**Hinged outdoor enclosure for PV combiners**

**Who and why**
- Solar installers build string combiners in a wall box beside the array. They need an empty, sealed box with a clear hinged door, so that fuse flags and switch positions can be read with the door shut.
- Middle price; 50,000 a year.

**What goes inside**
- Two rows of eight 18 mm modular devices, 90 mm high, on EN 60715 rails (35 x 7.5 mm, slotted at 25 mm, held by 4.2 mm screws).
- At least 120 mm clear from mounting surface to door, for isolator handles.
- Up to 5 kg of devices, wired on the bench and removable as one unit.
- Circuits up to 1,000 V DC: no metal may pass from inside to outside.
- Room for three M25 glands side by side in the lower end, drilled on site. A gland nut needs 36 mm.

**Size and mass**
- Hung, over all fittings: at most 400 mm high, 250 wide and 185 off the wall.
- Packed length at most 330 mm.
- Empty mass at most 1.6 kg.

**Use**
- Opens and shuts by hand, without tools, with at most 40 N at each fastener. It must not shake open.
- Door swings at least 180 degrees.
- Takes a padlock with a 6 mm shackle.
- Fitted boxes get carried by the door's edge: each fastener must hold 120 N besides the seal's own force.
- Hangs on four 6 mm wall screws, driven without opening the sealed room.

**Environment**
- Outdoors, in rain and sun. IP66 when new and after years shut in the heat.
- Installers can add a breather plug beside the glands.

**Design reasoning**

## What the brief fixes

Eight modules take 8 x 18 = 144 mm. Two rows with their rails 125 mm apart, five steps of the 25 mm pitch, reach 215 mm. With cable room at each end, this leads to a box of 200 x 300 mm.

Three loads matter:

- **Seal:** a long pull on the door's fasteners and hinges, which also bends the shells.
- **Carrying:** 120 N on one fastener. With about 30 N from the seal I size it for 150 N.
- **Devices:** 50 N, hanging down along the mounting surface.

## Main choices

| Question | Chosen | Rejected, and why |
|---|---|---|
| Shell | Two plastic mouldings | Steel with a window: it needs an earth, and a second seal round the pane |
| Closing the door | Two over-centre latches | Corner screws need a tool. One middle latch leaves 150 mm of door edge beyond it; two leave 58 mm |
| Seal | Soft foam cured in a groove | A rubber cord has a joint. At 1 N/mm, a 947 mm line would pull 947 N, or 237 N on each latch and hinge |
| Fixing latches and hinges | Slid onto rails outside the seal, then snapped | Screws need deep bosses behind a 3.5 mm wall. Moulding them on puts slides into both large tools |
| Wall fixing | Brackets outside the room | Screws through the back pierce the sealed room |

## Shell depth and the removable grid

The base is 125 mm deep and the door 35 mm. The grid's front lies 103.5 mm behind the joint and the window's inner face 31.5 mm ahead of it, which leaves 135 mm. The door's side walls also carry the hinge rails.

The grid is 170 x 270 mm and passes through the opening with its devices on. Its 60 pilots, at 25 mm both ways, meet the rail slots. Four screws hold it. Two finger holes lie between the device rows. At 50 N each corner boss takes 12.5 N over 15 mm, about 3 MPa in an 8.5 mm boss with a 3.4 mm pilot. Even with the weight 60 mm ahead of the grid, tipping adds only 50 N x 63 mm / 257 mm = 12 N, shared by two screws.

Every screw hole in the base is blind. Rails, snap notches and padlock holes lie outside the seal.

## Keeping a jet away from the foam

The foam bead is 5.5 mm wide and 6 mm high. A rib 1.4 mm wide on the base sinks 2.4 mm into it, 40%. I estimate a pull of 125 N in all, about 30 N on each latch and hinge.

Outside the bead, the door's skirt laps 1.7 mm over a weather lip on the rim, so water must turn twice before it reaches the foam. At the hinges the snap notches pass through the skirt, and there the leaf shields them. Skirt and lip stand 0.5 mm from their stops, so a push on the door cannot crush the bead.

## A latch that pulls, passes centre and clicks

The hook pin sits 11.1 mm from the lever pin. From lever upright to shut, the distance from the door's ridge to the hook pin grows by 6.6 mm. That covers the 2.4 mm squeeze and the 1.4 mm by which the hook's lip catches behind the ridge.

Shut, the hook pin lies 1.9 mm past the line from ridge to lever pin, so the seal holds the lever shut. That alone is weak: 30 N x 1.26 mm / 32 mm = 1.2 N at the lip. Two beads on spring wings therefore click about 0.6 mm into holes in the lever's heel.

At 150 N the pins bend as follows:

- **Hook pin, 2.5 mm:** 75 N x 4.2 mm / 1.53 mm³ = 206 MPa.
- **Lever pin, 3 mm:** 75 N x 7.75 mm / 2.65 mm³ = 219 MPa.

Cold-drawn 304 carries both: worked to class A2-70 it yields at 450 MPa. Annealed, at about 205 MPa, it would not. The pull presses each anchor against the back of the rim, so its snap only stops it sliding back when the latch is open.

## Hinges that let the door rest on the wall

The hinge axis lies 5.5 mm ahead of the joint and 10.5 mm out from the rim. The leaves slope away from it, so the open door comes to rest on the wall at 214 degrees, just before the leaves meet at 215. A push on the open door then goes into the wall and does not lever the hinges.

## Pieces, materials and processes

At 50,000 boxes a year, moulds pay for every plastic piece. Snap-on fittings keep both shell tools to a straight pull.

| Piece | Count | Material | Process and what it asks |
|---|---|---|---|
| Base | 1 | ABS V0, UV-stabilised | Injection moulding: 3.5 mm wall, draft, hollow rim band |
| Cover | 1 | Clear PC | Injection moulding in a polished tool, gated in the window |
| Gasket | 1 | Polyurethane foam | Dispensed into the upturned cover: even groove, round corners |
| Mounting grid | 1 | PC-ABS V0 | Injection moulding: drafted pilots, thin ribs |
| Anchors, levers, hooks | 2 each | PC-ABS | Injection moulding with slides for ends and pin holes |
| Base and cover leaves | 2 each | PC-ABS | Injection moulding along the rail slots, slides for pin holes |
| Wall brackets | 4 | PC-ABS | Injection moulding, straight pull |
| Lever, hook and hinge pins | 2 each | Stainless 304 | Cold-headed from wire, knurled at the end that enters last |
| Tapping screws 4.2 x 16 | 8 | Bought | Blind pilots, 3.4 mm at the mouth |

## Order of assembly

1. Screw the grid and the brackets to the base, with the brackets turned inward.
2. Slide on the base leaves until they snap.
3. Pin each lever to its anchor on the bench, then slide the pair on.
4. Dispense and cure the gasket in the cover, then snap on the cover leaves.
5. Lay the door on, ajar, and press in the hinge pins.
6. With the levers up, fit the hooks and press in their pins.

## Check against the brief

| Target | Verdict |
|---|---|
| Two rows of eight modules | Met: 144 mm on a 170 mm grid |
| 120 mm clear depth | Met: 135 mm |
| 5 kg of devices, out as one unit | One unit: met, four screws. Load: about 3 MPa in the corner bosses, against some 40 MPa at yield when cool; creep in the heat isn't shown, and must be worked out from the ABS grade's data |
| No metal through the shell | Met: all screw holes are blind |
| Three M25 glands | Met: 108 mm needed, 137 mm flat between the corner bands |
| Breather plug beside them | Met: 29 mm left, and an M12 plug's nut needs about 20 mm |
| 400 x 250 x 185 mm hung | Met: 353 x 226 x 166.5 mm |
| Packed length 330 mm | Met: 300 mm |
| Mass 1.6 kg | Met: about 1.37 kg (base 0.7, cover 0.35, grid 0.2, the rest fittings) |
| 40 N at a latch, no shaking open | To be tested: estimated 15 to 30 N at the lip, depending on friction |
| Door opens 180 degrees | Met: 214 degrees |
| 6 mm shackle | Met: eyes 7 x 8.5 mm |
| 120 N on a latch besides the seal | To be tested: the pins are calculated, the moulded parts need a pull test |
| Four 6 mm wall screws, room unopened | Met: slots 6.6 mm wide, past the ends of the box |
| IP66, new and aged | Open: to be tested once the rim is stiffened at the ends |
| Years in the sun | Not shown: only the base has a UV-stabilised grade; cover, brackets and fittings need one too |
| Middle price | Not costed |

**Weak spots**

- **Squeeze at the ends.** The shells bow most at the middle of each short end. I estimate 29% squeeze there when new and 20 to 24% after creep, and this foam needs 20%. The margin is thin, at worst nil, so this stays open: the rim must be stiffened at the ends before release, and aged boxes must be tested.
- **Pressure in the sun.** A 10 K rise in the shut box adds about 3.4 kPa. Over 0.054 m² that is some 185 N, more than the seal's own pull. A box in the sun needs the breather plug, which the brief leaves to the installer. The buyer must be asked to require it on every box; no answer is in yet.
- **The padlock adds no sealing force.** With both latches open it only keeps the door from swinging.

design.py (build123d, millimetres) builds the pieces and their assembly, and ends with product, the parts list, where each made piece names the folder of its shop programs. Its other words: bodies: what moves as one, the first standing still; joins: how the copies of a body hold; joints: a tree, each at 0 in the pose drawn; after: joints that move first; holds_by: the pair that keeps a setting, or hand, or load; stops: copies that meet at the end of a range; followers: pushed along until they touch; order: each copy with the way it comes from, and how far; show: about six seconds of the product at work; stands: false if it is held, hung or bolted down; mounted: what a wall, door or bench holds; pushed: stays until it is moved on; in_place: wound, tied or threaded where it sits; limbs: a latch, tab or flap that bends as part of its piece; carries: the load of its use; yearly: how many are made in a year; spec: the ratings, loads, sizes and flows of such a product; turn: leaves its place by turning; tools: tool points with their payload.

FILE: design.py
"""Hinged IP66 enclosure for a PV combiner: ABS base, clear PC cover, two toggle latches, two hinges.

Base, cover and leaves each have x running away from the joint, and z along the box.
Rails, latches and hinges have y running outward from the face of the rim.
A section is a list of corners: x, y, radius.
"""
from math import asin, degrees, dist, radians, tan

from build123d import *


# Shells; an inset is measured inward from the face of the rim
LENGTH, WIDTH, BASE_DEPTH, COVER_DEPTH = 300, 200, 125, 35
CORNER, RIM_DEPTH, JOINT_GAP, EDGE = 10, 9, 0.5, 0.6
DRAFT, BASE_DRAFT, COVER_DRAFT = 0.6, 1.25, 2
BAND_INSET, BAND_STEP, BAND_REACH, BAND_CORNER, BACK_EDGE = 3.8, 0.8, 31.5, 4.5, 2
PANEL_INSET = BAND_INSET + BAND_STEP
COVER_INSET, COVER_CORNER, COVER_EDGE = 6.5, 5, 3.5
TAB_ROOT, TAB_TIP, TAB_REACH, TAB_THICK, TAB_CORNER = 25, 21, 10.5, 4.5, 2.5
EYE_LENGTH, EYE_WIDTH = 8.5, 7
SHELL_WALL, WALL, LIP, BASE_ROOM_CORNER, COVER_ROOM_CORNER, ROOM_EDGE = 3.5, 3, 2, 1.5, 2.5, 1.2

# Seal; the rib is drawn 40% into a domed bead, 6 high. The shells give most at the middle of an end:
# there they leave 29% when new and 20 to 24% once they have crept; polyurethane foam seals from 20%
GROOVE_FLOOR = RIM_DEPTH - WALL
GROOVE_WIDTH, DOME, SQUEEZE, RIB_WIDTH, SEAL_EDGE = 5.5, 2.5, 2.4, 1.4, 0.6
SKIRT, LAP_HEIGHT, LAP_ANGLE = 1, 2.2, 12  # the cover's skirt laps over a weather lip on the rim, which breaks a jet before the seal

# What latches and hinges share
FITTING_Z, FITTING_WIDTH, PLAY = 92, 41, 0.2
FLUTE_WIDTH, FLUTE_DEPTH, FLUTE_RUNOUT, FLUTE_END, FLUTE_FILLET = 4.8, 1.3, 0.6, -1, 0.5
HOOK_PIN, LEVER_PIN, HINGE_PIN, PIN_CHAMFER, BORE_LEAD, LONG_PIN, SHORT_PIN = 2.5, 3, 3, 0.3, 0.4, 40, 29
PIN_GRIP = 0.03  # on the plain shank; the knurl that holds a pin stands 0.3 over its diameter, and isn't drawn
RAIL_STEM, RAIL_HEAD, RAIL_PITCH, RAIL_FILLET, RAIL_LEAD = 3, 7, 27, 0.4, 0.5  # T-rails
RAIL_ROOT, RAIL_UNDER, RAIL_TOP, BASE_RAIL, COVER_RAIL = -8, -2.5, -0.5, 17, 23.5
RAIL_SPARE = 0.5  # a slot is longer than its rail, so that the rim takes the pull
# A slot's lips bear at the rail's end, where the gasket loads them, and are only just clear at their mouth, so that a fitting can't rock its barb out
SLOT_DRAFT, SOLE_PLAY = 1.2, 0.3
BARB_TIP, BARB_BACK, BARB_LAND, BARB, BARB_HOOK = 0.3, 1.8, 0.4, 0.8, 15  # snaps
TONGUE_LIFT, TONGUE_THICK, NOTCH_WIDTH = 0.1, 1.8, 12


def base_wall(x):
    return -PANEL_INSET - x * tan(radians(BASE_DRAFT))


def cover_wall(x):
    return -COVER_INSET - (x - JOINT_GAP) * tan(radians(COVER_DRAFT))


def eye(pivot):
    """The centre of a running hole: set back by its play, so that the pin bears as drawn and the gasket loses no squeeze."""
    return pivot[0] + PLAY / 2, pivot[1]


def snap_section(root):
    """A spring tongue that rides over the rim; its barb has a lead-in, and an undercut back that hooks into the rim's notch."""
    throat = BARB_BACK - (BARB + TONGUE_LIFT) * tan(radians(BARB_HOOK))
    rise = (root - throat) * tan(radians(DRAFT))
    return [(BARB_TIP, TONGUE_LIFT, 0), (BARB_BACK - BARB_LAND, -BARB, 0), (BARB_BACK, -BARB, 0), (throat, TONGUE_LIFT, 0),
            (root, TONGUE_LIFT + rise, 0), (root, TONGUE_LIFT + rise + TONGUE_THICK, 0), (BARB_TIP, TONGUE_THICK - rise, 0)]


# Latch; shut, the hook's pivot lies 1.9 inside the line from the ridge through the lever's pivot
LEVER_PIVOT, HOOK_PIVOT, LATCH_KNUCKLE = (11, 3.8), (22, 2.3), 3.8
RIDGE, RIDGE_RADIUS, RIDGE_LENGTH, CATCH = (-9.8, 3), 1.2, 28, 1.5
SEAT_PLAY = 0.12  # the gasket springs back by this much past dead centre

HOOK_NOSE, HOOK_TAIL, HOOK_TOP, HOOK_WINDOW, WINDOW_CORNER = -15, 35.5, 8.5, 6, 1
NOSE_TIP, LEG_SOLE, NOTCH_TOP = -6, -4.4, 0.3
HOOK_FLUTES, HOOK_FLUTE_PITCH, HOOK_FLUTE_START = 4, 9, 2.5
HOOK_SECTION = [(HOOK_NOSE, NOSE_TIP, 2.5), (-11, NOSE_TIP, 1.5), (-9.6, NOTCH_TOP, 0.3), (10, NOTCH_TOP, 0.3), (10.3, LEG_SOLE, 2),
                (HOOK_TAIL, LEG_SOLE, 3), (HOOK_TAIL - 0.2, 3.8, 2.5), (13, HOOK_TOP, 100), (HOOK_NOSE + 0.3, HOOK_TOP, 4)]
SEAT = RIDGE[0] - RIDGE_RADIUS - SEAT_PLAY
# The nose has a lead-in ramp, and a lip that falls CATCH behind the ridge
THROAT_SECTION = [(-13.2, -8, 0), (SEAT + CATCH, NOTCH_TOP, 1), (SEAT + CATCH, 1.5, 0), (SEAT, 1.7, 0.6), (SEAT, 4.7, 1),
                  (HOOK_WINDOW, 5, 0), (HOOK_WINDOW, 10, 0), (70, 11, 0), (70, -9, 0)]
LEG_SLOT, LEG_PITCH = 1.6, 36
LEG_SLOT_SECTION = [(-12.8, -7, 0), (18.7, -7, 0), (18.5, 4, 1), (5, 5.5, 10), (-12.6, 5.5, 2)]

LEVER_WIDTH, ANCHOR_WIDTH, FORK_END, LEVER_TOP = 30.5, 15, 15.2, LEVER_PIVOT[1] + LATCH_KNUCKLE
LIP_ROOT, LIP_ANGLE, LIP_LENGTH = Vector(32, 4.5), 22, 11
LIP_WAY = Vector(1, 0).rotate(Axis.Z, LIP_ANGLE)
LIP_TIP = LIP_ROOT + LIP_WAY * LIP_LENGTH
GRIP_RIBS, GRIP_PITCH, GRIP_MIDDLE, GRIP_LENGTH, GRIP_WIDTH, GRIP_HEIGHT = 3, 2.2, 4.8, 21, 1.8, 0.7
HEEL = [(x, base_wall(x), 1) for x in (30, 33)]  # stops the shut lever on the wall
LEVER_SECTION = [(LEVER_PIVOT[0], 0, 0), (24, 0, 3), *HEEL, (36.5, 0.5, 3), (44, 3, 2.4),
                 (LIP_TIP.X, LIP_TIP.Y, 2.4), (LIP_ROOT.X, LIP_ROOT.Y, 4), (18, LEVER_TOP, 40), (LEVER_PIVOT[0], LEVER_TOP, 0)]
LEVER_HOLLOW = [(FORK_END - 0.2, -7, 0), (40.2, -7, 0), (40, 4.6, 1), (32, 1.5, 6), (18, 4.6, 10), (FORK_END, 4.6, 0)]
FORK_SECTION = [(3, -7, 0), (FORK_END + 0.5, -7, 0), (FORK_END, 9, 0), (4, 9, 0)]
ANCHOR_END, ANCHOR_BACK, TOE_TIP, SLOT_END = 20, 3.2, 3.5, BASE_RAIL + RAIL_SPARE
ANCHOR_TONGUE, TONGUE_SLIT = 7, 1
# Its toes rest on the rim and stop the open lever; between them the tongue passes under the lever's pin
ANCHOR_SECTION = [*[(x, base_wall(x) + SOLE_PLAY, 0) for x in (RIM_DEPTH, ANCHOR_END)], (ANCHOR_END, ANCHOR_BACK, 1), (LEVER_PIVOT[0], 3.5, 0),
                  (RIM_DEPTH, 3.7, 0), (TOE_TIP, 3.6, 0.5), (TOE_TIP, 0, 0.3), (RIM_DEPTH, -0.05, 0)]
ANCHOR_CHANNEL = [(-1, -1.3, 0), (SLOT_END, -1, 0), (SLOT_END, 3.7, 0), (-1, 4, 0)]

# Detent: a bead on each wing of the anchor clicks 0.6 deep into a hole in the lever's heel
DETENT, DETENT_HOLE, BEAD, BEAD_HEIGHT, BEAD_FLANK = (31.5, -2.4), 3, 3.4, 0.85, 45
WING_SPAN, WING_THICK, WING_ROOT, WING_END, WING_FILLET = LEVER_WIDTH - 2 * (WALL + PLAY), 2.2, 17.5, 34, 1.5
# The heel also drags each bead sideways, so a wing is deepest at its root, between the lever's arm and the hook's pin
WING_SECTION = [*[(x, base_wall(x) + SOLE_PLAY, 0) for x in (RIM_DEPTH, WING_ROOT)], (WING_END, -4.3, 1), (WING_END, -0.6, 1),
                (WING_ROOT - 1, 1.2, 1), (FORK_END, -2 * PLAY, 1), (RIM_DEPTH, -2 * PLAY, 0)]
WING_GAP = [(WING_ROOT, -6, 0), (60, -6, 0), (60, 2, 0), (WING_ROOT, 1.5, 0)]

# Hinge, on the far side; the leaves slope away from the pin, so that the open door rests on the wall (214 degrees) before leaf meets leaf
HINGE_PIVOT, HINGE_KNUCKLE, KNUCKLE_WIDTH, END_PLAY = (-5.5, 10.5), 5, 17.3, 0.3
COVER_PIVOT = (-HINGE_PIVOT[0], HINGE_PIVOT[1])
BASE_LEAF_FRONT, COVER_LEAF_FRONT = 0.4, COVER_PIVOT[0] - HINGE_KNUCKLE
BASE_LEAF_END, COVER_LEAF_END, LEAF_TOP, LEAF_CHANNEL, TONGUE_WIDTH = 20.5, 27, 8, 14, 10
LEAF_SHOULDER = (RIM_DEPTH, -0.05, 0)  # the leaf rests on the rim from here to its front
LEAF_FLUTES, LEAF_FLUTE_PITCH, BASE_FLUTE_START, COVER_FLUTE_START = 5, 7.25, 6.5, 15
BASE_LEAF_SECTION = [(BASE_LEAF_FRONT, 0.05, 0), LEAF_SHOULDER, *[(x, base_wall(x) + SOLE_PLAY, 0) for x in (RIM_DEPTH, BASE_LEAF_END)],
                     (BASE_LEAF_END, 4.4, 6), (BASE_LEAF_FRONT, LEAF_TOP, 0)]
COVER_LEAF_SECTION = [(COVER_LEAF_FRONT, 0.05, 0), LEAF_SHOULDER, *[(x, cover_wall(x) + SOLE_PLAY, r) for x, r in ((RIM_DEPTH, 1), (COVER_LEAF_END, 0))],
                      (COVER_LEAF_END, 2.5, 3), (COVER_PIVOT[0], LEAF_TOP, 0), (COVER_LEAF_FRONT, HINGE_PIVOT[1], 0)]
NECK_SECTION = [(-6.5, 5.7, 0), (BASE_LEAF_FRONT, 3.35, 0), (BASE_LEAF_FRONT, LEAF_TOP, 0), (HINGE_PIVOT[0], LEAF_TOP + 0.1, 0)]
KNUCKLE_ROOM = [(-2, 2.3, 0), (11.5, 2.6, 0), (11.5, 16, 0), (-2, 17, 0)]
BASE_LEAF_CEILING = [(SLOT_END, 1, 0.5), (13.5, 1.2, 0), (13.5, 3.1, 1), (-12, 3.4, 0)]
COVER_LEAF_CEILING = [(COVER_RAIL + RAIL_SPARE, 0.5, 0.5), (13.5, 0.7, 0), (13.5, 3.1, 1), (-12, 5.5, 0)]

# Mounting grid, wall brackets and their screws
SCREW_D, SCREW_LENGTH, SCREW_POINT, HEAD_D, HEAD_HEIGHT, RECESS = 4.2, 16, 3.4, 8, 3.5, (4.4, 1, 2)
PILOT, SCREW_HOLE, BOSS, BOSS_HEIGHT = 3.4, 4.8, 8.5, 15  # a pilot at its wide end
GRID_WIDTH, GRID_LENGTH, GRID_THICK, GRID_CORNER, GRID_RIB = 170, 270, 9, 6.5, 1.6
GRID_PITCH, GRID_HOLES = 25, (6, 10)  # the holes meet the slots of an EN 60715 hat rail, 35 x 7.5, slotted at 25
GRID_SCREWS = (GRID_WIDTH - 2 * GRID_CORNER, GRID_LENGTH - 2 * GRID_CORNER)
GRID_RESTS, BRACKET_SCREWS = (GRID_SCREWS[0], 100), (100, 248)
GRID_SOCKET, FINGER_HOLE, FINGER_PITCH = 9.2, 20, 2 * GRID_PITCH
FLOOR = BASE_DEPTH - SHELL_WALL
GRID_FRONT = FLOOR - BOSS_HEIGHT - WALL
BRACKET_SPAN, BRACKET_WIDTH, BRACKET_THICK, BRACKET_WALL = 42, 16, 6.5, 2.5
PEG, PEG_HEIGHT, PEG_PITCH, PAD_SLOPE = 4.5, 2, 16, 30  # two pegs key each bracket to the back, turned in or out
WALL_HOLE, WALL_SLOT = 6.6, 5  # clears an M6 wall screw, and gives it this much to spare

MIDDLE = Pos(0, 0, LENGTH / 2)
OVER = Rot(0, 180, 0)  # turns what belongs to the cover toward the front
LATCHES = [Pos(0, -WIDTH / 2, z) * Rot(180, 0, 0) for z in (FITTING_Z, -FITTING_Z)]
HINGES = [Pos(0, WIDTH / 2, z) for z in (FITTING_Z, -FITTING_Z)]
LEAF_RAILS = [Pos(0, 0, z) for z in (RAIL_PITCH / 2, -RAIL_PITCH / 2)]
HINGE_RAILS = [hinge * side for hinge in HINGES for side in LEAF_RAILS]


def tub(inset, start, end, taper=DRAFT, corner=None, edge=0):
    """The outline of the rim, drawn in by inset and narrowing from x = start to x = end."""
    with BuildPart() as block:
        with BuildSketch(Plane.YZ.offset(start)):
            Rectangle(WIDTH - 2 * inset, LENGTH - 2 * inset)
        extrude(amount=end - start)
        draft(faces().filter_by(Plane.YZ, reverse=True), Plane((start, 0, 0), z_dir=(end - start, 0, 0)), taper)
        fillet(edges().group_by(Axis.X)[1], corner or CORNER - inset)
        if edge:
            fillet(faces().sort_by(Axis.X)[-1 if end > start else 0].edges(), edge)
    return block.part


def seal_ring(width, start, end):
    """A drafted ring on the line of the seal, rounded at x = end."""
    line = WALL + GROOVE_WIDTH / 2
    with BuildPart() as ring:
        add(tub(line - width / 2, start, end))
        add(tub(line + width / 2, start, end, -DRAFT), mode=Mode.SUBTRACT)
        fillet(faces().sort_by(Axis.X)[-1 if end > start else 0].edges(), SEAL_EDGE)
    return ring.part


def lap_ring(outer, inner, start, end):
    """A ring of the lap joint between two insets; its outer flank leans, so that the door swings clear and centres itself."""
    with BuildPart() as ring:
        add(tub(outer, start, end, LAP_ANGLE, edge=EDGE / 2))
        add(tub(inner, start, end, -DRAFT), mode=Mode.SUBTRACT)
    return ring.part


def bar(section, width, knuckle=None, pull=None, edge=0):
    """A section and its knuckle (centre, radius) drawn out along z; its ends are drafted from the plane pull, or rounded by edge."""
    with BuildPart() as block:
        with BuildSketch():
            with BuildLine():
                FilletPolyline([c[:2] for c in section], radius=[c[2] for c in section], close=True)
            make_face()
            if knuckle:
                with Locations(knuckle[0]):
                    Circle(knuckle[1])
        extrude(amount=width / 2, both=True)
        ends = faces().filter_by(Plane.XY)
        if pull:
            draft(ends, pull, DRAFT)
        if edge:
            fillet(ends.edges(), edge)
    return block.part


def rail(length, play=0):
    """The T-rail that a leaf or anchor slides onto, with a lead-in; with play, the slot that takes it."""
    end = Plane.YZ.offset(length)
    with BuildPart() as tee:
        with BuildSketch(end):
            with Locations((RAIL_ROOT, 0)):
                Rectangle(RAIL_UNDER - RAIL_ROOT, RAIL_STEM + 2 * play, align=(Align.MIN, Align.CENTER))
            with Locations((RAIL_UNDER, 0)):
                Rectangle(RAIL_TOP - RAIL_UNDER + play, RAIL_HEAD + 2 * play, align=(Align.MIN, Align.CENTER))
        extrude(amount=JOINT_GAP - length)
        draft(faces().filter_by(Plane.YZ, reverse=True), end, DRAFT)
        if play:
            draft(faces().sort_by(Axis.Y).filter_by(lambda face: face.normal_at().Y < -0.9)[1:], end, SLOT_DRAFT)
        fillet(edges().sort_by_distance((length / 2, RAIL_UNDER, 0))[:2], RAIL_FILLET)
        if not play:
            chamfer(faces().sort_by(Axis.X)[-1].edges(), RAIL_LEAD)
    return tee.part


def rim_notch(depth=BARB + PLAY):
    """Takes a barb, and is undercut like it; it lies in the rim's front edge, outside the seal."""
    x, lean = BARB_BACK + PLAY, tan(radians(BARB_HOOK))
    return bar([(-1, -depth, 0), (x + depth * lean, -depth, 0), (x - lean, 1, 0), (-1, 1, 0)], NOTCH_WIDTH)


def pin_bore(at, pin, width):
    """The tight bore for a pin, with a lead-in at each mouth."""
    r, end = (pin - PIN_GRIP) / 2, width / 2
    half = [(0, end), (r + BORE_LEAD, end), (r, end - BORE_LEAD)]
    with BuildPart() as bore:
        with BuildSketch(Plane.XZ):
            Polygon(*[(x, -z) for x, z in half], *half[::-1], align=None)
        revolve(axis=Axis.Z)
    return Pos(at) * bore.part


def padlock_tab(start):
    """A tab between the latches; its eye takes a 6 mm shackle."""
    with BuildPart() as tab:
        with BuildSketch(Plane.YZ.offset(start)):
            with Locations((-WIDTH / 2, 0)):
                Polygon((1, -TAB_ROOT / 2), (1, TAB_ROOT / 2), (-TAB_REACH, TAB_TIP / 2), (-TAB_REACH, -TAB_TIP / 2), align=None)
            fillet(vertices().group_by(Axis.X)[0], TAB_CORNER)
            with Locations((-WIDTH / 2 - EYE_WIDTH / 2, 0)):
                RectangleRounded(EYE_WIDTH, EYE_LENGTH, TAB_CORNER, mode=Mode.SUBTRACT)
        extrude(amount=TAB_THICK, taper=DRAFT)
        fillet(faces().sort_by(Axis.X)[-1].outer_wire().edges(), EDGE)
    return tab.part


def flutes(section, start, way, count, pitch):
    """Grip grooves that begin round at x = start, follow the section and run out over its end."""
    half, reach = FLUTE_WIDTH / 2, 25
    flare = half + reach * tan(radians(DRAFT))
    with BuildPart() as flute:
        with BuildSketch(Plane.XZ.offset(-FLUTE_END)):
            Polygon((start, way * half), (start, -way * half), (start + way * reach, -way * flare), (start + way * reach, way * flare), align=None)
            fillet(vertices().sort_by_distance((start, 0))[:2], half - 0.1)
        extrude(amount=FLUTE_END - HOOK_TOP - 1, taper=-DRAFT)
        add(Pos(-way * FLUTE_RUNOUT, -FLUTE_DEPTH) * bar(section, FITTING_WIDTH), mode=Mode.SUBTRACT)
        fillet(edges(Select.LAST).filter_by(lambda edge: edge.center().Y > FLUTE_END + 0.1), FLUTE_FILLET)
    return [Pos(0, 0, (n - (count - 1) / 2) * pitch) * flute.part for n in range(count)]


def banded_tub(wall, corner, edge):
    """The tub, or the room inside its wall, with a raised band at each corner."""
    with BuildPart() as body:
        add(tub(BAND_INSET + wall, 0, BASE_DEPTH - wall, BASE_DRAFT, corner, edge))
        with BuildSketch(Plane.YZ):
            Rectangle(WIDTH, LENGTH - 2 * (BAND_REACH - wall))
            Rectangle(WIDTH - 2 * (BAND_REACH - wall), LENGTH)
        extrude(amount=BASE_DEPTH, taper=-DRAFT, mode=Mode.SUBTRACT)
        add(tub(PANEL_INSET + wall, 0, BASE_DEPTH - wall, BASE_DRAFT, corner, edge))
    return body.part


def make_base():
    with BuildPart() as base:
        # Rim band
        add(tub(0, 0, RIM_DEPTH, edge=EDGE))
        add(tub(LIP, RIM_DEPTH, WALL), mode=Mode.SUBTRACT)
        add(banded_tub(0, BAND_CORNER, BACK_EDGE))
        add(padlock_tab(0))
        # Rails and notches under anchors and leaves
        with Locations(*LATCHES, *HINGE_RAILS):
            add(rail(BASE_RAIL))
        with Locations(*LATCHES, *HINGES):
            add(rim_notch(), mode=Mode.SUBTRACT)
        add(banded_tub(SHELL_WALL, BASE_ROOM_CORNER, ROOM_EDGE), mode=Mode.SUBTRACT)
        # Sealing rib with a round tip, and the weather lip outside it
        add(seal_ring(RIB_WIDTH, 0, -SQUEEZE))
        add(lap_ring(SKIRT + 2 * PLAY, WALL - PLAY, 0, -LAP_HEIGHT))
        # Blind bosses: those that hold or prop the grid open inward, the brackets' outward
        inside, back = Plane.YZ.offset(FLOOR - BOSS_HEIGHT).reverse(), Plane.YZ.offset(BASE_DEPTH)
        for spacing, mouth in ((GRID_SCREWS, inside), (GRID_RESTS, inside), (BRACKET_SCREWS, back)):
            with BuildSketch(Plane.YZ.offset(FLOOR)), GridLocations(*spacing, 2, 2):
                Circle(BOSS / 2)
            extrude(amount=-BOSS_HEIGHT, taper=DRAFT)
            fillet(edges(Select.LAST).group_by(Axis.X)[-1], ROOM_EDGE)
            with BuildSketch(mouth), GridLocations(*spacing, 2, 2):
                Circle(PILOT / 2)
            extrude(amount=-BOSS_HEIGHT, taper=DRAFT, mode=Mode.SUBTRACT)
        # Blind holes for the brackets' pegs, each with a pad inside that keeps the wall
        with BuildSketch(Plane.YZ.offset(FLOOR)), GridLocations(*BRACKET_SCREWS, 2, 2), GridLocations(0, PEG_PITCH, 1, 2):
            Circle(BOSS / 2)
        extrude(amount=-PEG_HEIGHT, taper=PAD_SLOPE)
        with BuildSketch(back), GridLocations(*BRACKET_SCREWS, 2, 2), GridLocations(0, PEG_PITCH, 1, 2):
            Circle((PEG + PLAY) / 2)
        extrude(amount=-PEG_HEIGHT - PLAY, taper=DRAFT, mode=Mode.SUBTRACT)
    return base.part


def cover_ledge():
    """What the hook pulls on: a ledge with a round ridge along its edge"""
    x, y = -RIDGE[0], RIDGE[1]
    section = [(GROOVE_FLOOR, -1, 0), (RIM_DEPTH, -1, 0), (RIM_DEPTH, y - RIDGE_RADIUS, 0), (x, y - RIDGE_RADIUS, 0),
               (x, y + RIDGE_RADIUS, 0), (GROOVE_FLOOR, y + RIDGE_RADIUS + 0.05, 0)]
    return bar(section, RIDGE_LENGTH, ((x, y), RIDGE_RADIUS), Plane.YZ)


def skirt_notch():
    """In the cover the notch goes right through the skirt; the leaf shields it."""
    return rim_notch(SKIRT + JOINT_GAP)


def cover_channel():
    """The gasket's groove, and the rebate for the weather lip, whose floor is the stop that saves the gasket from crushing."""
    return seal_ring(GROOVE_WIDTH, 0, GROOVE_FLOOR) + lap_ring(SKIRT, WALL + LIP, JOINT_GAP, JOINT_GAP + LAP_HEIGHT)


def make_cover():
    with BuildPart() as cover:
        # Flange and window
        add(tub(0, JOINT_GAP, RIM_DEPTH, edge=EDGE))
        add(tub(COVER_INSET, JOINT_GAP, COVER_DEPTH, COVER_DRAFT, COVER_CORNER, COVER_EDGE))
        fillet(faces().filter_by(Plane.YZ).sort_by(Axis.X)[1].inner_wires()[0].edges(), EDGE)
        add(padlock_tab(JOINT_GAP))
        # Ledges under the hooks, rails and notches under the leaves
        with Locations(*LATCHES):
            add(cover_ledge())
        with Locations(*HINGE_RAILS):
            add(rail(COVER_RAIL))
        with Locations(*HINGES):
            add(skirt_notch(), mode=Mode.SUBTRACT)
        add(tub(COVER_INSET + SHELL_WALL, JOINT_GAP, COVER_DEPTH - SHELL_WALL, COVER_DRAFT, COVER_ROOM_CORNER, ROOM_EDGE), mode=Mode.SUBTRACT)
        add(cover_channel(), mode=Mode.SUBTRACT)
    return cover.part


def make_gasket():
    """Soft polyurethane foam, about 25 kPa at 25%; it rises to a dome in the cover's groove, and bonds to its floor and both walls."""
    with BuildPart() as gasket:
        add(seal_ring(GROOVE_WIDTH, 0, GROOVE_FLOOR))
        fillet(faces().sort_by(Axis.X)[0].edges(), DOME)
    return gasket.part


def hook_throat():
    """The window for the lever, running on under the web to the seat for the ridge."""
    return bar(THROAT_SECTION, LEVER_WIDTH + 2 * PLAY, pull=Plane.YZ.reverse())


def make_hook():
    with BuildPart() as hook:
        add(bar(HOOK_SECTION, FITTING_WIDTH, edge=EDGE))
        add(flutes(HOOK_SECTION, HOOK_FLUTE_START, -1, HOOK_FLUTES, HOOK_FLUTE_PITCH), mode=Mode.SUBTRACT)
        add(hook_throat(), mode=Mode.SUBTRACT)
        fillet(edges().filter_by(Axis.Y).filter_by_position(Axis.X, HOOK_WINDOW - PLAY, HOOK_WINDOW + PLAY), WINDOW_CORNER)
        # The legs are cored from below
        with Locations((0, 0, LEG_PITCH / 2), (0, 0, -LEG_PITCH / 2)):
            add(bar(LEG_SLOT_SECTION, LEG_SLOT, pull=Plane.XZ.reverse()), mode=Mode.SUBTRACT)
        add(pin_bore(HOOK_PIVOT, HOOK_PIN, FITTING_WIDTH), mode=Mode.SUBTRACT)
    return hook.part


def lever_fork():
    return bar(FORK_SECTION, ANCHOR_WIDTH + 2 * PLAY, pull=Plane.XZ.offset(-LEVER_TOP).reverse())


def make_lever():
    lip = Plane(LIP_ROOT + LIP_WAY * GRIP_MIDDLE, x_dir=LIP_WAY, z_dir=LIP_WAY.rotate(Axis.Z, 90))
    with BuildPart() as lever:
        add(bar(LEVER_SECTION, LEVER_WIDTH, (LEVER_PIVOT, LATCH_KNUCKLE), edge=EDGE))
        # Grip ribs on the lip
        with BuildSketch(lip), GridLocations(GRIP_PITCH, 0, GRIP_RIBS, 1):
            SlotOverall(GRIP_LENGTH, GRIP_WIDTH, rotation=90)
        extrude(amount=GRIP_HEIGHT, taper=LIP_ANGLE + 3)
        fillet(faces(Select.LAST).filter_by(lip).sort_by(Axis(lip.origin, lip.z_dir))[-GRIP_RIBS:].edges(), GRIP_WIDTH / 4)
        add(bar(LEVER_HOLLOW, LEVER_WIDTH - 2 * WALL, pull=Plane.XZ.reverse()), mode=Mode.SUBTRACT)
        add(lever_fork(), mode=Mode.SUBTRACT)
        add(pin_bore(LEVER_PIVOT, LEVER_PIN, LEVER_WIDTH), mode=Mode.SUBTRACT)
        with Locations(eye(HOOK_PIVOT)):
            Hole((HOOK_PIN + PLAY) / 2)
        with Locations(DETENT):
            Hole(DETENT_HOLE / 2)
    return lever.part


def wing_gap():
    with BuildPart() as gap:
        add(bar(WING_GAP, WING_SPAN - 2 * WING_THICK, pull=Plane.YZ.offset(WING_ROOT).reverse()))
        fillet(edges().filter_by(Axis.Y).group_by(Axis.X)[0], WING_FILLET)
    return gap.part


def tongue(root, width):
    return bar(snap_section(root), width, pull=Plane.YZ.reverse())


def barb_window(length, width, floor=-9):
    """The opening under a tongue, through which the mould forms its barb."""
    barb, throat, root = snap_section(length)[2:5]
    return bar([barb, throat, root, (length, floor - PLAY, 0), (BARB_BACK, floor, 0)], width, pull=Plane.YZ.reverse())


def anchor_hollow():
    """What is cored out of the anchor: the rail's slot, and over it a channel for the tongue."""
    return rail(SLOT_END, PLAY) + bar(ANCHOR_CHANNEL, ANCHOR_TONGUE + 2 * TONGUE_SLIT, pull=Plane.YZ.offset(SLOT_END))


def anchor_window():
    return barb_window(ANCHOR_END, ANCHOR_TONGUE, -2 * BARB)


def make_anchor():
    with BuildPart() as anchor:
        # Wings and their beads
        add(bar(WING_SECTION, WING_SPAN))
        add(wing_gap(), mode=Mode.SUBTRACT)
        with Locations(*[Plane((*DETENT, way * WING_SPAN / 2), z_dir=(0, 0, way)) for way in (1, -1)]):
            Cone(BEAD / 2, BEAD / 2 - BEAD_HEIGHT / tan(radians(BEAD_FLANK)), BEAD_HEIGHT, align=(Align.CENTER, Align.CENTER, Align.MIN))
        # Body, with its slot, tongue and eye
        add(bar(ANCHOR_SECTION, ANCHOR_WIDTH, (LEVER_PIVOT, LATCH_KNUCKLE)))
        add([anchor_hollow(), anchor_window()], mode=Mode.SUBTRACT)
        add(tongue(ANCHOR_END, ANCHOR_TONGUE))
        with Locations(eye(LEVER_PIVOT)):
            Hole((LEVER_PIN + PLAY) / 2)
    return anchor.part


def leaf_hollow(ceiling):
    """What is cored out of a leaf, up to its plate: a channel for the tongue, and two rail slots."""
    front, end = ceiling[-1][0], ceiling[0][0]
    with BuildPart() as hollow:
        add(bar([(front, RAIL_ROOT, 0), (end, RAIL_ROOT, 0), *ceiling], LEAF_CHANNEL, pull=Plane.YZ))
        with Locations(*LEAF_RAILS):
            add(rail(end, PLAY))
            add(bar([(front, RAIL_TOP, 0), (end, RAIL_TOP, 0), *ceiling], RAIL_HEAD + 2 * PLAY, pull=Plane.YZ.offset(end)))
    return hollow.part


def middle_knuckle(section, knuckle=None):
    return bar(section, KNUCKLE_WIDTH, knuckle, Plane.YZ.offset(HINGE_PIVOT[0]).reverse())


def make_base_leaf():
    with BuildPart() as leaf:
        add(bar(BASE_LEAF_SECTION, FITTING_WIDTH, edge=EDGE))
        add(middle_knuckle(NECK_SECTION, (HINGE_PIVOT, HINGE_KNUCKLE)))
        add([leaf_hollow(BASE_LEAF_CEILING), barb_window(BASE_LEAF_END, TONGUE_WIDTH)], mode=Mode.SUBTRACT)
        add(tongue(BASE_LEAF_END - LIP, TONGUE_WIDTH))
        add(flutes(BASE_LEAF_SECTION, BASE_FLUTE_START, 1, LEAF_FLUTES, LEAF_FLUTE_PITCH), mode=Mode.SUBTRACT)
        with Locations(eye(HINGE_PIVOT)):
            Hole((HINGE_PIN + PLAY) / 2)
    return leaf.part


def knuckle_room():
    return bar(KNUCKLE_ROOM, KNUCKLE_WIDTH + 2 * END_PLAY, pull=Plane.YZ.offset(COVER_PIVOT[0]))


def make_cover_leaf():
    with BuildPart() as leaf:
        add(bar(COVER_LEAF_SECTION, FITTING_WIDTH, (COVER_PIVOT, HINGE_KNUCKLE), edge=EDGE))
        add([knuckle_room(), leaf_hollow(COVER_LEAF_CEILING), barb_window(COVER_LEAF_END, TONGUE_WIDTH)], mode=Mode.SUBTRACT)
        add(tongue(COVER_LEAF_END - LIP, TONGUE_WIDTH))
        add(flutes(COVER_LEAF_SECTION, COVER_FLUTE_START, 1, LEAF_FLUTES, LEAF_FLUTE_PITCH), mode=Mode.SUBTRACT)
        add(pin_bore(COVER_PIVOT, HINGE_PIN, FITTING_WIDTH), mode=Mode.SUBTRACT)
    return leaf.part


def make_pin(diameter, length):
    """Its +z end is knurled, and goes in last."""
    with BuildPart() as pin:
        Cylinder(diameter / 2, length)
        chamfer(edges().filter_by(GeomType.CIRCLE), PIN_CHAMFER)
    return pin.part


def grid_pilots():
    """Pilots for the installer's screws: widest at the front, where each has a lead-in."""
    r = PILOT / 2
    with BuildPart() as pilot:
        with BuildSketch():
            Polygon((0, 0), (GRID_THICK, 0), (GRID_THICK, r - GRID_THICK * tan(radians(DRAFT))), (BORE_LEAD, r), (0, r + BORE_LEAD), align=None)
        revolve(axis=Axis.X)
    return [Pos(0, spot.position.X, spot.position.Y) * pilot.part for spot in GridLocations(GRID_PITCH, GRID_PITCH, *GRID_HOLES)]


def make_grid():
    back = Plane.YZ.offset(GRID_THICK)
    with BuildPart() as grid:
        with BuildSketch(Plane.YZ):
            RectangleRounded(GRID_WIDTH, GRID_LENGTH, GRID_CORNER)
        extrude(amount=GRID_THICK, taper=DRAFT)
        # Pockets in the back leave a border, ribs, a boss at each crossing, and corner sockets that find the base's bosses
        with BuildSketch(back):
            RectangleRounded(GRID_WIDTH - 2 * LIP, GRID_LENGTH - 2 * LIP, GRID_CORNER - LIP)
            with GridLocations(GRID_PITCH, 0, GRID_HOLES[0], 1):
                Rectangle(GRID_RIB, GRID_LENGTH, mode=Mode.SUBTRACT)
            with GridLocations(0, GRID_PITCH, 1, GRID_HOLES[1]):
                Rectangle(GRID_WIDTH, GRID_RIB, mode=Mode.SUBTRACT)
            with GridLocations(GRID_PITCH, GRID_PITCH, *GRID_HOLES):
                Circle(BOSS / 2, mode=Mode.SUBTRACT)
            with GridLocations(*GRID_SCREWS, 2, 2):
                Circle(GRID_CORNER, mode=Mode.SUBTRACT)
                Circle(GRID_SOCKET / 2)
        extrude(amount=WALL - GRID_THICK, taper=DRAFT, mode=Mode.SUBTRACT)
        add(grid_pilots(), mode=Mode.SUBTRACT)
        # Holes for the grid's own screws, and for a thumb and finger between the two rows of devices
        with Locations(Plane.YZ):
            with GridLocations(*GRID_SCREWS, 2, 2):
                Hole(SCREW_HOLE / 2)
            with GridLocations(FINGER_PITCH, 0, 2, 1):
                Hole(FINGER_HOLE / 2)
    return grid.part


def make_bracket():
    """Packed turned inward; the installer lifts it off its pegs, turns the slot out past the end of the box, and screws it down again."""
    tail, tip = (0, -PEG_PITCH / 2), (0, BRACKET_SPAN + WALL_SLOT / 2)
    middle = (Vector(tail) + Vector(tip)) / 2
    with BuildPart() as bracket:
        with BuildSketch(Plane.YZ):
            SlotCenterPoint(middle, tip, BRACKET_WIDTH)
        extrude(amount=BRACKET_THICK, taper=DRAFT)
        with BuildSketch(Plane.YZ.offset(BRACKET_THICK)):
            SlotCenterPoint(middle, tip, BRACKET_WIDTH - 2 * BRACKET_WALL)
            SlotCenterPoint((0, BRACKET_SPAN), tip, BRACKET_WIDTH - 2 * LIP, mode=Mode.SUBTRACT)
        extrude(amount=BRACKET_WALL - BRACKET_THICK, taper=DRAFT, mode=Mode.SUBTRACT)
        with BuildSketch(Plane.YZ):
            Circle(SCREW_HOLE / 2)
            SlotCenterPoint((0, BRACKET_SPAN), tip, WALL_HOLE)
        extrude(amount=BRACKET_THICK, taper=-DRAFT, mode=Mode.SUBTRACT)
        with BuildSketch(Plane.YZ), GridLocations(0, PEG_PITCH, 1, 2):
            Circle(PEG / 2)
        extrude(amount=-PEG_HEIGHT, taper=DRAFT)
        chamfer(faces().group_by(Axis.X)[0].edges(), BORE_LEAD)
    return bracket.part


def make_screw():
    """Pan-head screw for plastics, cross recess."""
    with BuildPart() as screw:
        with BuildSketch(Plane.XZ):
            Polygon((0, -SCREW_LENGTH), (SCREW_D / 10, -SCREW_LENGTH), (SCREW_D / 2, SCREW_POINT - SCREW_LENGTH), (SCREW_D / 2, 0),
                    (HEAD_D / 2, 0), (HEAD_D / 2, HEAD_HEIGHT), (0, HEAD_HEIGHT), align=None)
        revolve(axis=Axis.Z)
        fillet(faces().sort_by(Axis.Z)[-1].edges(), HEAD_D / 5)
        with BuildSketch(Plane.XY.offset(HEAD_HEIGHT)), PolarLocations(0, 2, angular_range=180):
            Rectangle(*RECESS[:2])
        extrude(amount=-RECESS[2], mode=Mode.SUBTRACT)
    return screw.part


def corners(x, spacing):
    return [Pos(x, j * spacing[0] / 2, k * spacing[1] / 2) for k in (1, -1) for j in (-1, 1)]


if __name__ == "__main__":
    anchor, lever, hook = make_anchor(), make_lever(), make_hook()
    base_leaf, cover_leaf = make_base_leaf(), make_cover_leaf()
    lever_pin, hook_pin, hinge_pin = make_pin(LEVER_PIN, SHORT_PIN), make_pin(HOOK_PIN, LONG_PIN), make_pin(HINGE_PIN, LONG_PIN)
    bracket, screw = make_bracket(), make_screw()
    stowed = [Rot(turn, 0, 0) for turn in (180, 180, 0, 0)]
    assembly = Compound(children=[
        MIDDLE * make_base(),  # Base-1
        MIDDLE * OVER * make_cover(),  # Cover-1
        MIDDLE * OVER * make_gasket(),  # Gasket-1
        *[MIDDLE * seat * anchor for seat in LATCHES],  # Latch anchor
        *[MIDDLE * seat * lever for seat in LATCHES],  # Latch lever
        *[MIDDLE * seat * hook for seat in LATCHES],  # Latch hook
        *[MIDDLE * seat * Pos(LEVER_PIVOT) * OVER * lever_pin for seat in LATCHES],  # Lever pin
        *[MIDDLE * seat * Pos(HOOK_PIVOT) * way * hook_pin for seat, way in zip(LATCHES, (OVER, Rot()))],  # Hook pin
        *[MIDDLE * seat * base_leaf for seat in HINGES],  # Base leaf
        *[MIDDLE * seat * OVER * cover_leaf for seat in HINGES],  # Cover leaf
        *[MIDDLE * seat * Pos(HINGE_PIVOT) * way * hinge_pin for seat, way in zip(HINGES, (Rot(), OVER))],  # Hinge pin
        MIDDLE * Pos(GRID_FRONT, 0, 0) * make_grid(),  # Mounting grid-1
        *[MIDDLE * place * Rot(0, -90, 0) * screw for place in corners(GRID_FRONT, GRID_SCREWS)],  # Grid screw
        *[MIDDLE * place * turn * bracket for place, turn in zip(corners(BASE_DEPTH, BRACKET_SCREWS), stowed)],  # Wall bracket
        *[MIDDLE * place * Rot(0, 90, 0) * screw for place in corners(BASE_DEPTH + BRACKET_WALL, BRACKET_SCREWS)],  # Bracket screw
    ])

PAIR, FOUR, WINGS = (1, 2), (1, 2, 3, 4), (("a", 1), ("b", -1))
LEVER_END, HOOK_END, DOOR_END = 140, 140, 215
LEVER_OPEN, HOOK_OPEN, WING_BENT = 90, 125, 3
WING_FREE = WING_ROOT + WING_FILLET  # a wing bends from the end of its root's fillet
LATCH_LOAD, DEVICES = 150, 50  # rated newtons on each latch (the gasket alone pulls with about 30), and on the grid
BOX_GREY, FITTING_GREY = "#cdcecf plastic", "#c9c7c1 plastic"


def point(seat, at=(0, 0)):
    return list((MIDDLE * seat * Pos(at)).position)


def copies(name, numbers=PAIR):
    return [f"{name}-{n}" for n in numbers]


def latches(lever, hook=None):
    """Both latches at these angles; left alone, a hook turns on its pin to stay level with the ridge."""
    pin = Vector(LEVER_PIVOT) + (Vector(HOOK_PIVOT) - Vector(LEVER_PIVOT)).rotate(Axis.Z, lever)
    shut, lifted = (degrees(asin((y - RIDGE[1]) / dist(RIDGE, HOOK_PIVOT))) for y in (HOOK_PIVOT[1], pin.Y))
    hook = hook or round(lever - lifted + shut, 1)
    return {f"{joint} {n}": angle for n in PAIR for joint, angle in (("lever", lever), ("hook", hook))}


product = {
    "name": "PV combiner box enclosure",
    "yearly": 50000,
    "pieces": {
        "Base": {"folder": "base", "material": "ABS V0", "finish": BOX_GREY},
        "Cover": {"folder": "cover", "material": "PC", "finish": "clear"},
        "Gasket": {"folder": "gasket", "material": "foam", "finish": "black rubber"},
        "Mounting grid": {"folder": "mounting_grid", "material": "PC-ABS V0", "finish": BOX_GREY},
        **{name: {"folder": name.lower().replace(" ", "_"), "material": "PC-ABS", "finish": FITTING_GREY}
           for name in ("Latch anchor", "Latch lever", "Latch hook", "Base leaf", "Cover leaf", "Wall bracket")},
        **{name: {"folder": name.lower().replace(" ", "_"), "material": "stainless steel 304", "finish": "stainless steel"}
           for name in ("Lever pin", "Hook pin", "Hinge pin")},
        **{name: {"bought": f"TAPPING {SCREW_D}x{SCREW_LENGTH}", "finish": "stainless steel"} for name in ("Grid screw", "Bracket screw")},
    },
    "bodies": {
        "box": ["Base-1"],
        "door": ["Cover-1", "Gasket-1", *copies("Cover leaf"), *copies("Hinge pin")],
        **{f"lever {n}": [f"Latch lever-{n}", f"Lever pin-{n}"] for n in PAIR},
        **{f"hook {n}": [f"Latch hook-{n}", f"Hook pin-{n}"] for n in PAIR},
    },
    # The gasket is dispensed into the cover's groove and bonds as it cures
    "joins": [["Gasket-1", "Cover-1", "overmould"]] + [join for n in PAIR for join in (
        [f"Latch anchor-{n}", "Base-1", "snap"], [f"Base leaf-{n}", "Base-1", "snap"], [f"Cover leaf-{n}", "Cover-1", "snap"],
        [f"Lever pin-{n}", f"Latch lever-{n}", "press"], [f"Hook pin-{n}", f"Latch hook-{n}", "press"], [f"Hinge pin-{n}", f"Cover leaf-{n}", "press"])],
    "joints": [
        *[{"name": f"lever {n}", "type": "hinge", "on": "box", "moves": f"lever {n}", "at": point(seat, LEVER_PIVOT), "axis": [0, 0, -1],
           "range": [0, LEVER_END], "holds_by": [f"wing {n}a", f"Latch lever-{n}"]} for n, seat in zip(PAIR, LATCHES)],
        *[{"name": f"hook {n}", "type": "hinge", "on": f"lever {n}", "moves": f"hook {n}", "at": point(seat, HOOK_PIVOT), "axis": [0, 0, 1],
           "range": [0, HOOK_END], "after": {f"lever {n}": LEVER_OPEN}, "holds_by": "hand"} for n, seat in zip(PAIR, LATCHES)],
        {"name": "door", "type": "hinge", "on": "box", "moves": "door", "at": point(HINGES[0], HINGE_PIVOT), "axis": [0, 0, -1],
         "range": [0, DOOR_END], "after": latches(LEVER_OPEN, HOOK_OPEN), "holds_by": ["Latch hook-1", "Cover-1"]},
    ],
    "limbs": [{"name": f"wing {n}{side}", "of": f"Latch anchor-{n}", "at": point(seat, (WING_FREE, DETENT[1], way * (WING_SPAN - WING_THICK) / 2)),
               "axis": [0, -way, 0], "range": [0, WING_BENT], "box": [[WING_FREE, -6, way * WING_SPAN / 2 - 4], [WING_END + 1, 2, way * WING_SPAN / 2 + 4]]}
              for n, seat in zip(PAIR, LATCHES) for side, way in WINGS],
    "followers": [*[{"joint": f"hook {n}", "between": [f"Latch hook-{n}", "Cover-1"], "pushed": True} for n in PAIR],
                  *[{"joint": f"wing {n}{side}", "between": [f"wing {n}{side}", f"Latch lever-{n}"], "toward": -1} for n in PAIR for side, _ in WINGS]],
    "stops": [*[{"joint": f"lever {n}", "at": 0, "between": [f"Latch lever-{n}", "Base-1"]} for n in PAIR],
              *[{"joint": f"lever {n}", "at": LEVER_END, "between": [f"Latch lever-{n}", f"Latch anchor-{n}"]} for n in PAIR],
              {"joint": "door", "at": DOOR_END, "between": ["Cover leaf-1", "Base leaf-1"]}],
    "order": [
        {"put": ["Base-1"]},
        {"put": ["Mounting grid-1"], "from": [-1, 0, 0], "travel": BASE_DEPTH},
        {"put": copies("Grid screw", FOUR), "from": [-1, 0, 0], "travel": BASE_DEPTH},
        {"put": copies("Wall bracket", FOUR), "from": [1, 0, 0], "travel": 20},
        {"put": copies("Bracket screw", FOUR), "from": [1, 0, 0], "travel": 25},
        {"put": copies("Base leaf"), "from": [1, 0, 0], "travel": 150},
        # Each lever is pinned to its anchor on the bench, and the two are slid on as one
        *[step for n in PAIR for step in (
            {"group": f"latch {n}", "steps": [
                {"put": [f"Latch anchor-{n}"]},
                {"put": [f"Latch lever-{n}"], "from": [0, -1, 0], "travel": 25},
                {"put": [f"Lever pin-{n}"], "from": [0, 0, 1], "travel": 50}]},
            {"put": [f"@latch {n}"], "from": [1, 0, 0], "travel": 150})],
        {"group": "door", "steps": [
            {"put": ["Cover-1"]},
            {"put": ["Gasket-1"], "in_place": "poured"},
            {"put": copies("Cover leaf"), "from": [-1, 0, 0], "travel": 40}]},
        {"put": ["@door"], "from": [-1, 0, 0], "travel": 30},
        # The other pins go in from the nearer end of the box, against an anvil behind the far cheek.
        # The door is ajar and the levers are up for this, so the gasket is slack and the pins stand 15 to 20 off the wall
        *[{"put": [f"Hinge pin-{n}"], "from": [0, 0, way], "travel": 100} for n, way in zip(PAIR, (1, -1))],
        {"put": copies("Latch hook"), "turn": {"at": point(LATCHES[0], RIDGE), "axis": [0, 0, -1], "angle": 8},
         "path": [[-CATCH - 0.3, 0, 0], [0, -25, 0]]},
        *[{"put": [f"Hook pin-{n}"], "from": [0, 0, way], "travel": 100} for n, way in zip(PAIR, (1, -1))],
    ],
    "show": [
        *[{"move": latches(angle), "seconds": 0.25, "steady": True} for angle in (25, 55, LEVER_OPEN)],
        {"move": latches(LEVER_OPEN, HOOK_OPEN), "seconds": 0.5},
        {"move": {"door": 130}, "seconds": 1.8},
        {"move": {"door": 0}, "seconds": 1.8},
        {"move": latches(LEVER_OPEN), "seconds": 0.5},
        *[{"move": latches(angle), "seconds": 0.25, "steady": True} for angle in (55, 25, 0)],
    ],
    "carries": [{"on": ["Mounting grid-1"], "newtons": DEVICES}],
    "stands": False,
    "mounted": copies("Wall bracket", FOUR),
    "spec": {
        # The box is sold empty: volts, amps and ka are those of the combiner that the installer builds in it
        "volts": 1000, "amps": 30, "ka": 10, "cooling": "AN", "ip": 66, "grams": 1370, "size": [None, None, LENGTH],
        "mates": [["Mounting grid-1", "holes 25"], ["Wall bracket-1", "wall screw 6"], ["Cover-1", "padlock shackle 6"]],
        "swap": {"pull": [-1, 0, 0], "grip": "Mounting grid-1", "release": "screws", "live": False, "tools": True},
        "loads": [{"on": f"Latch hook-{n}", "newtons": LATCH_LOAD, "way": [-1, 0, 0], "at": point(seat, (SEAT, RIDGE[1]))} for n, seat in zip(PAIR, LATCHES)],
    },
}
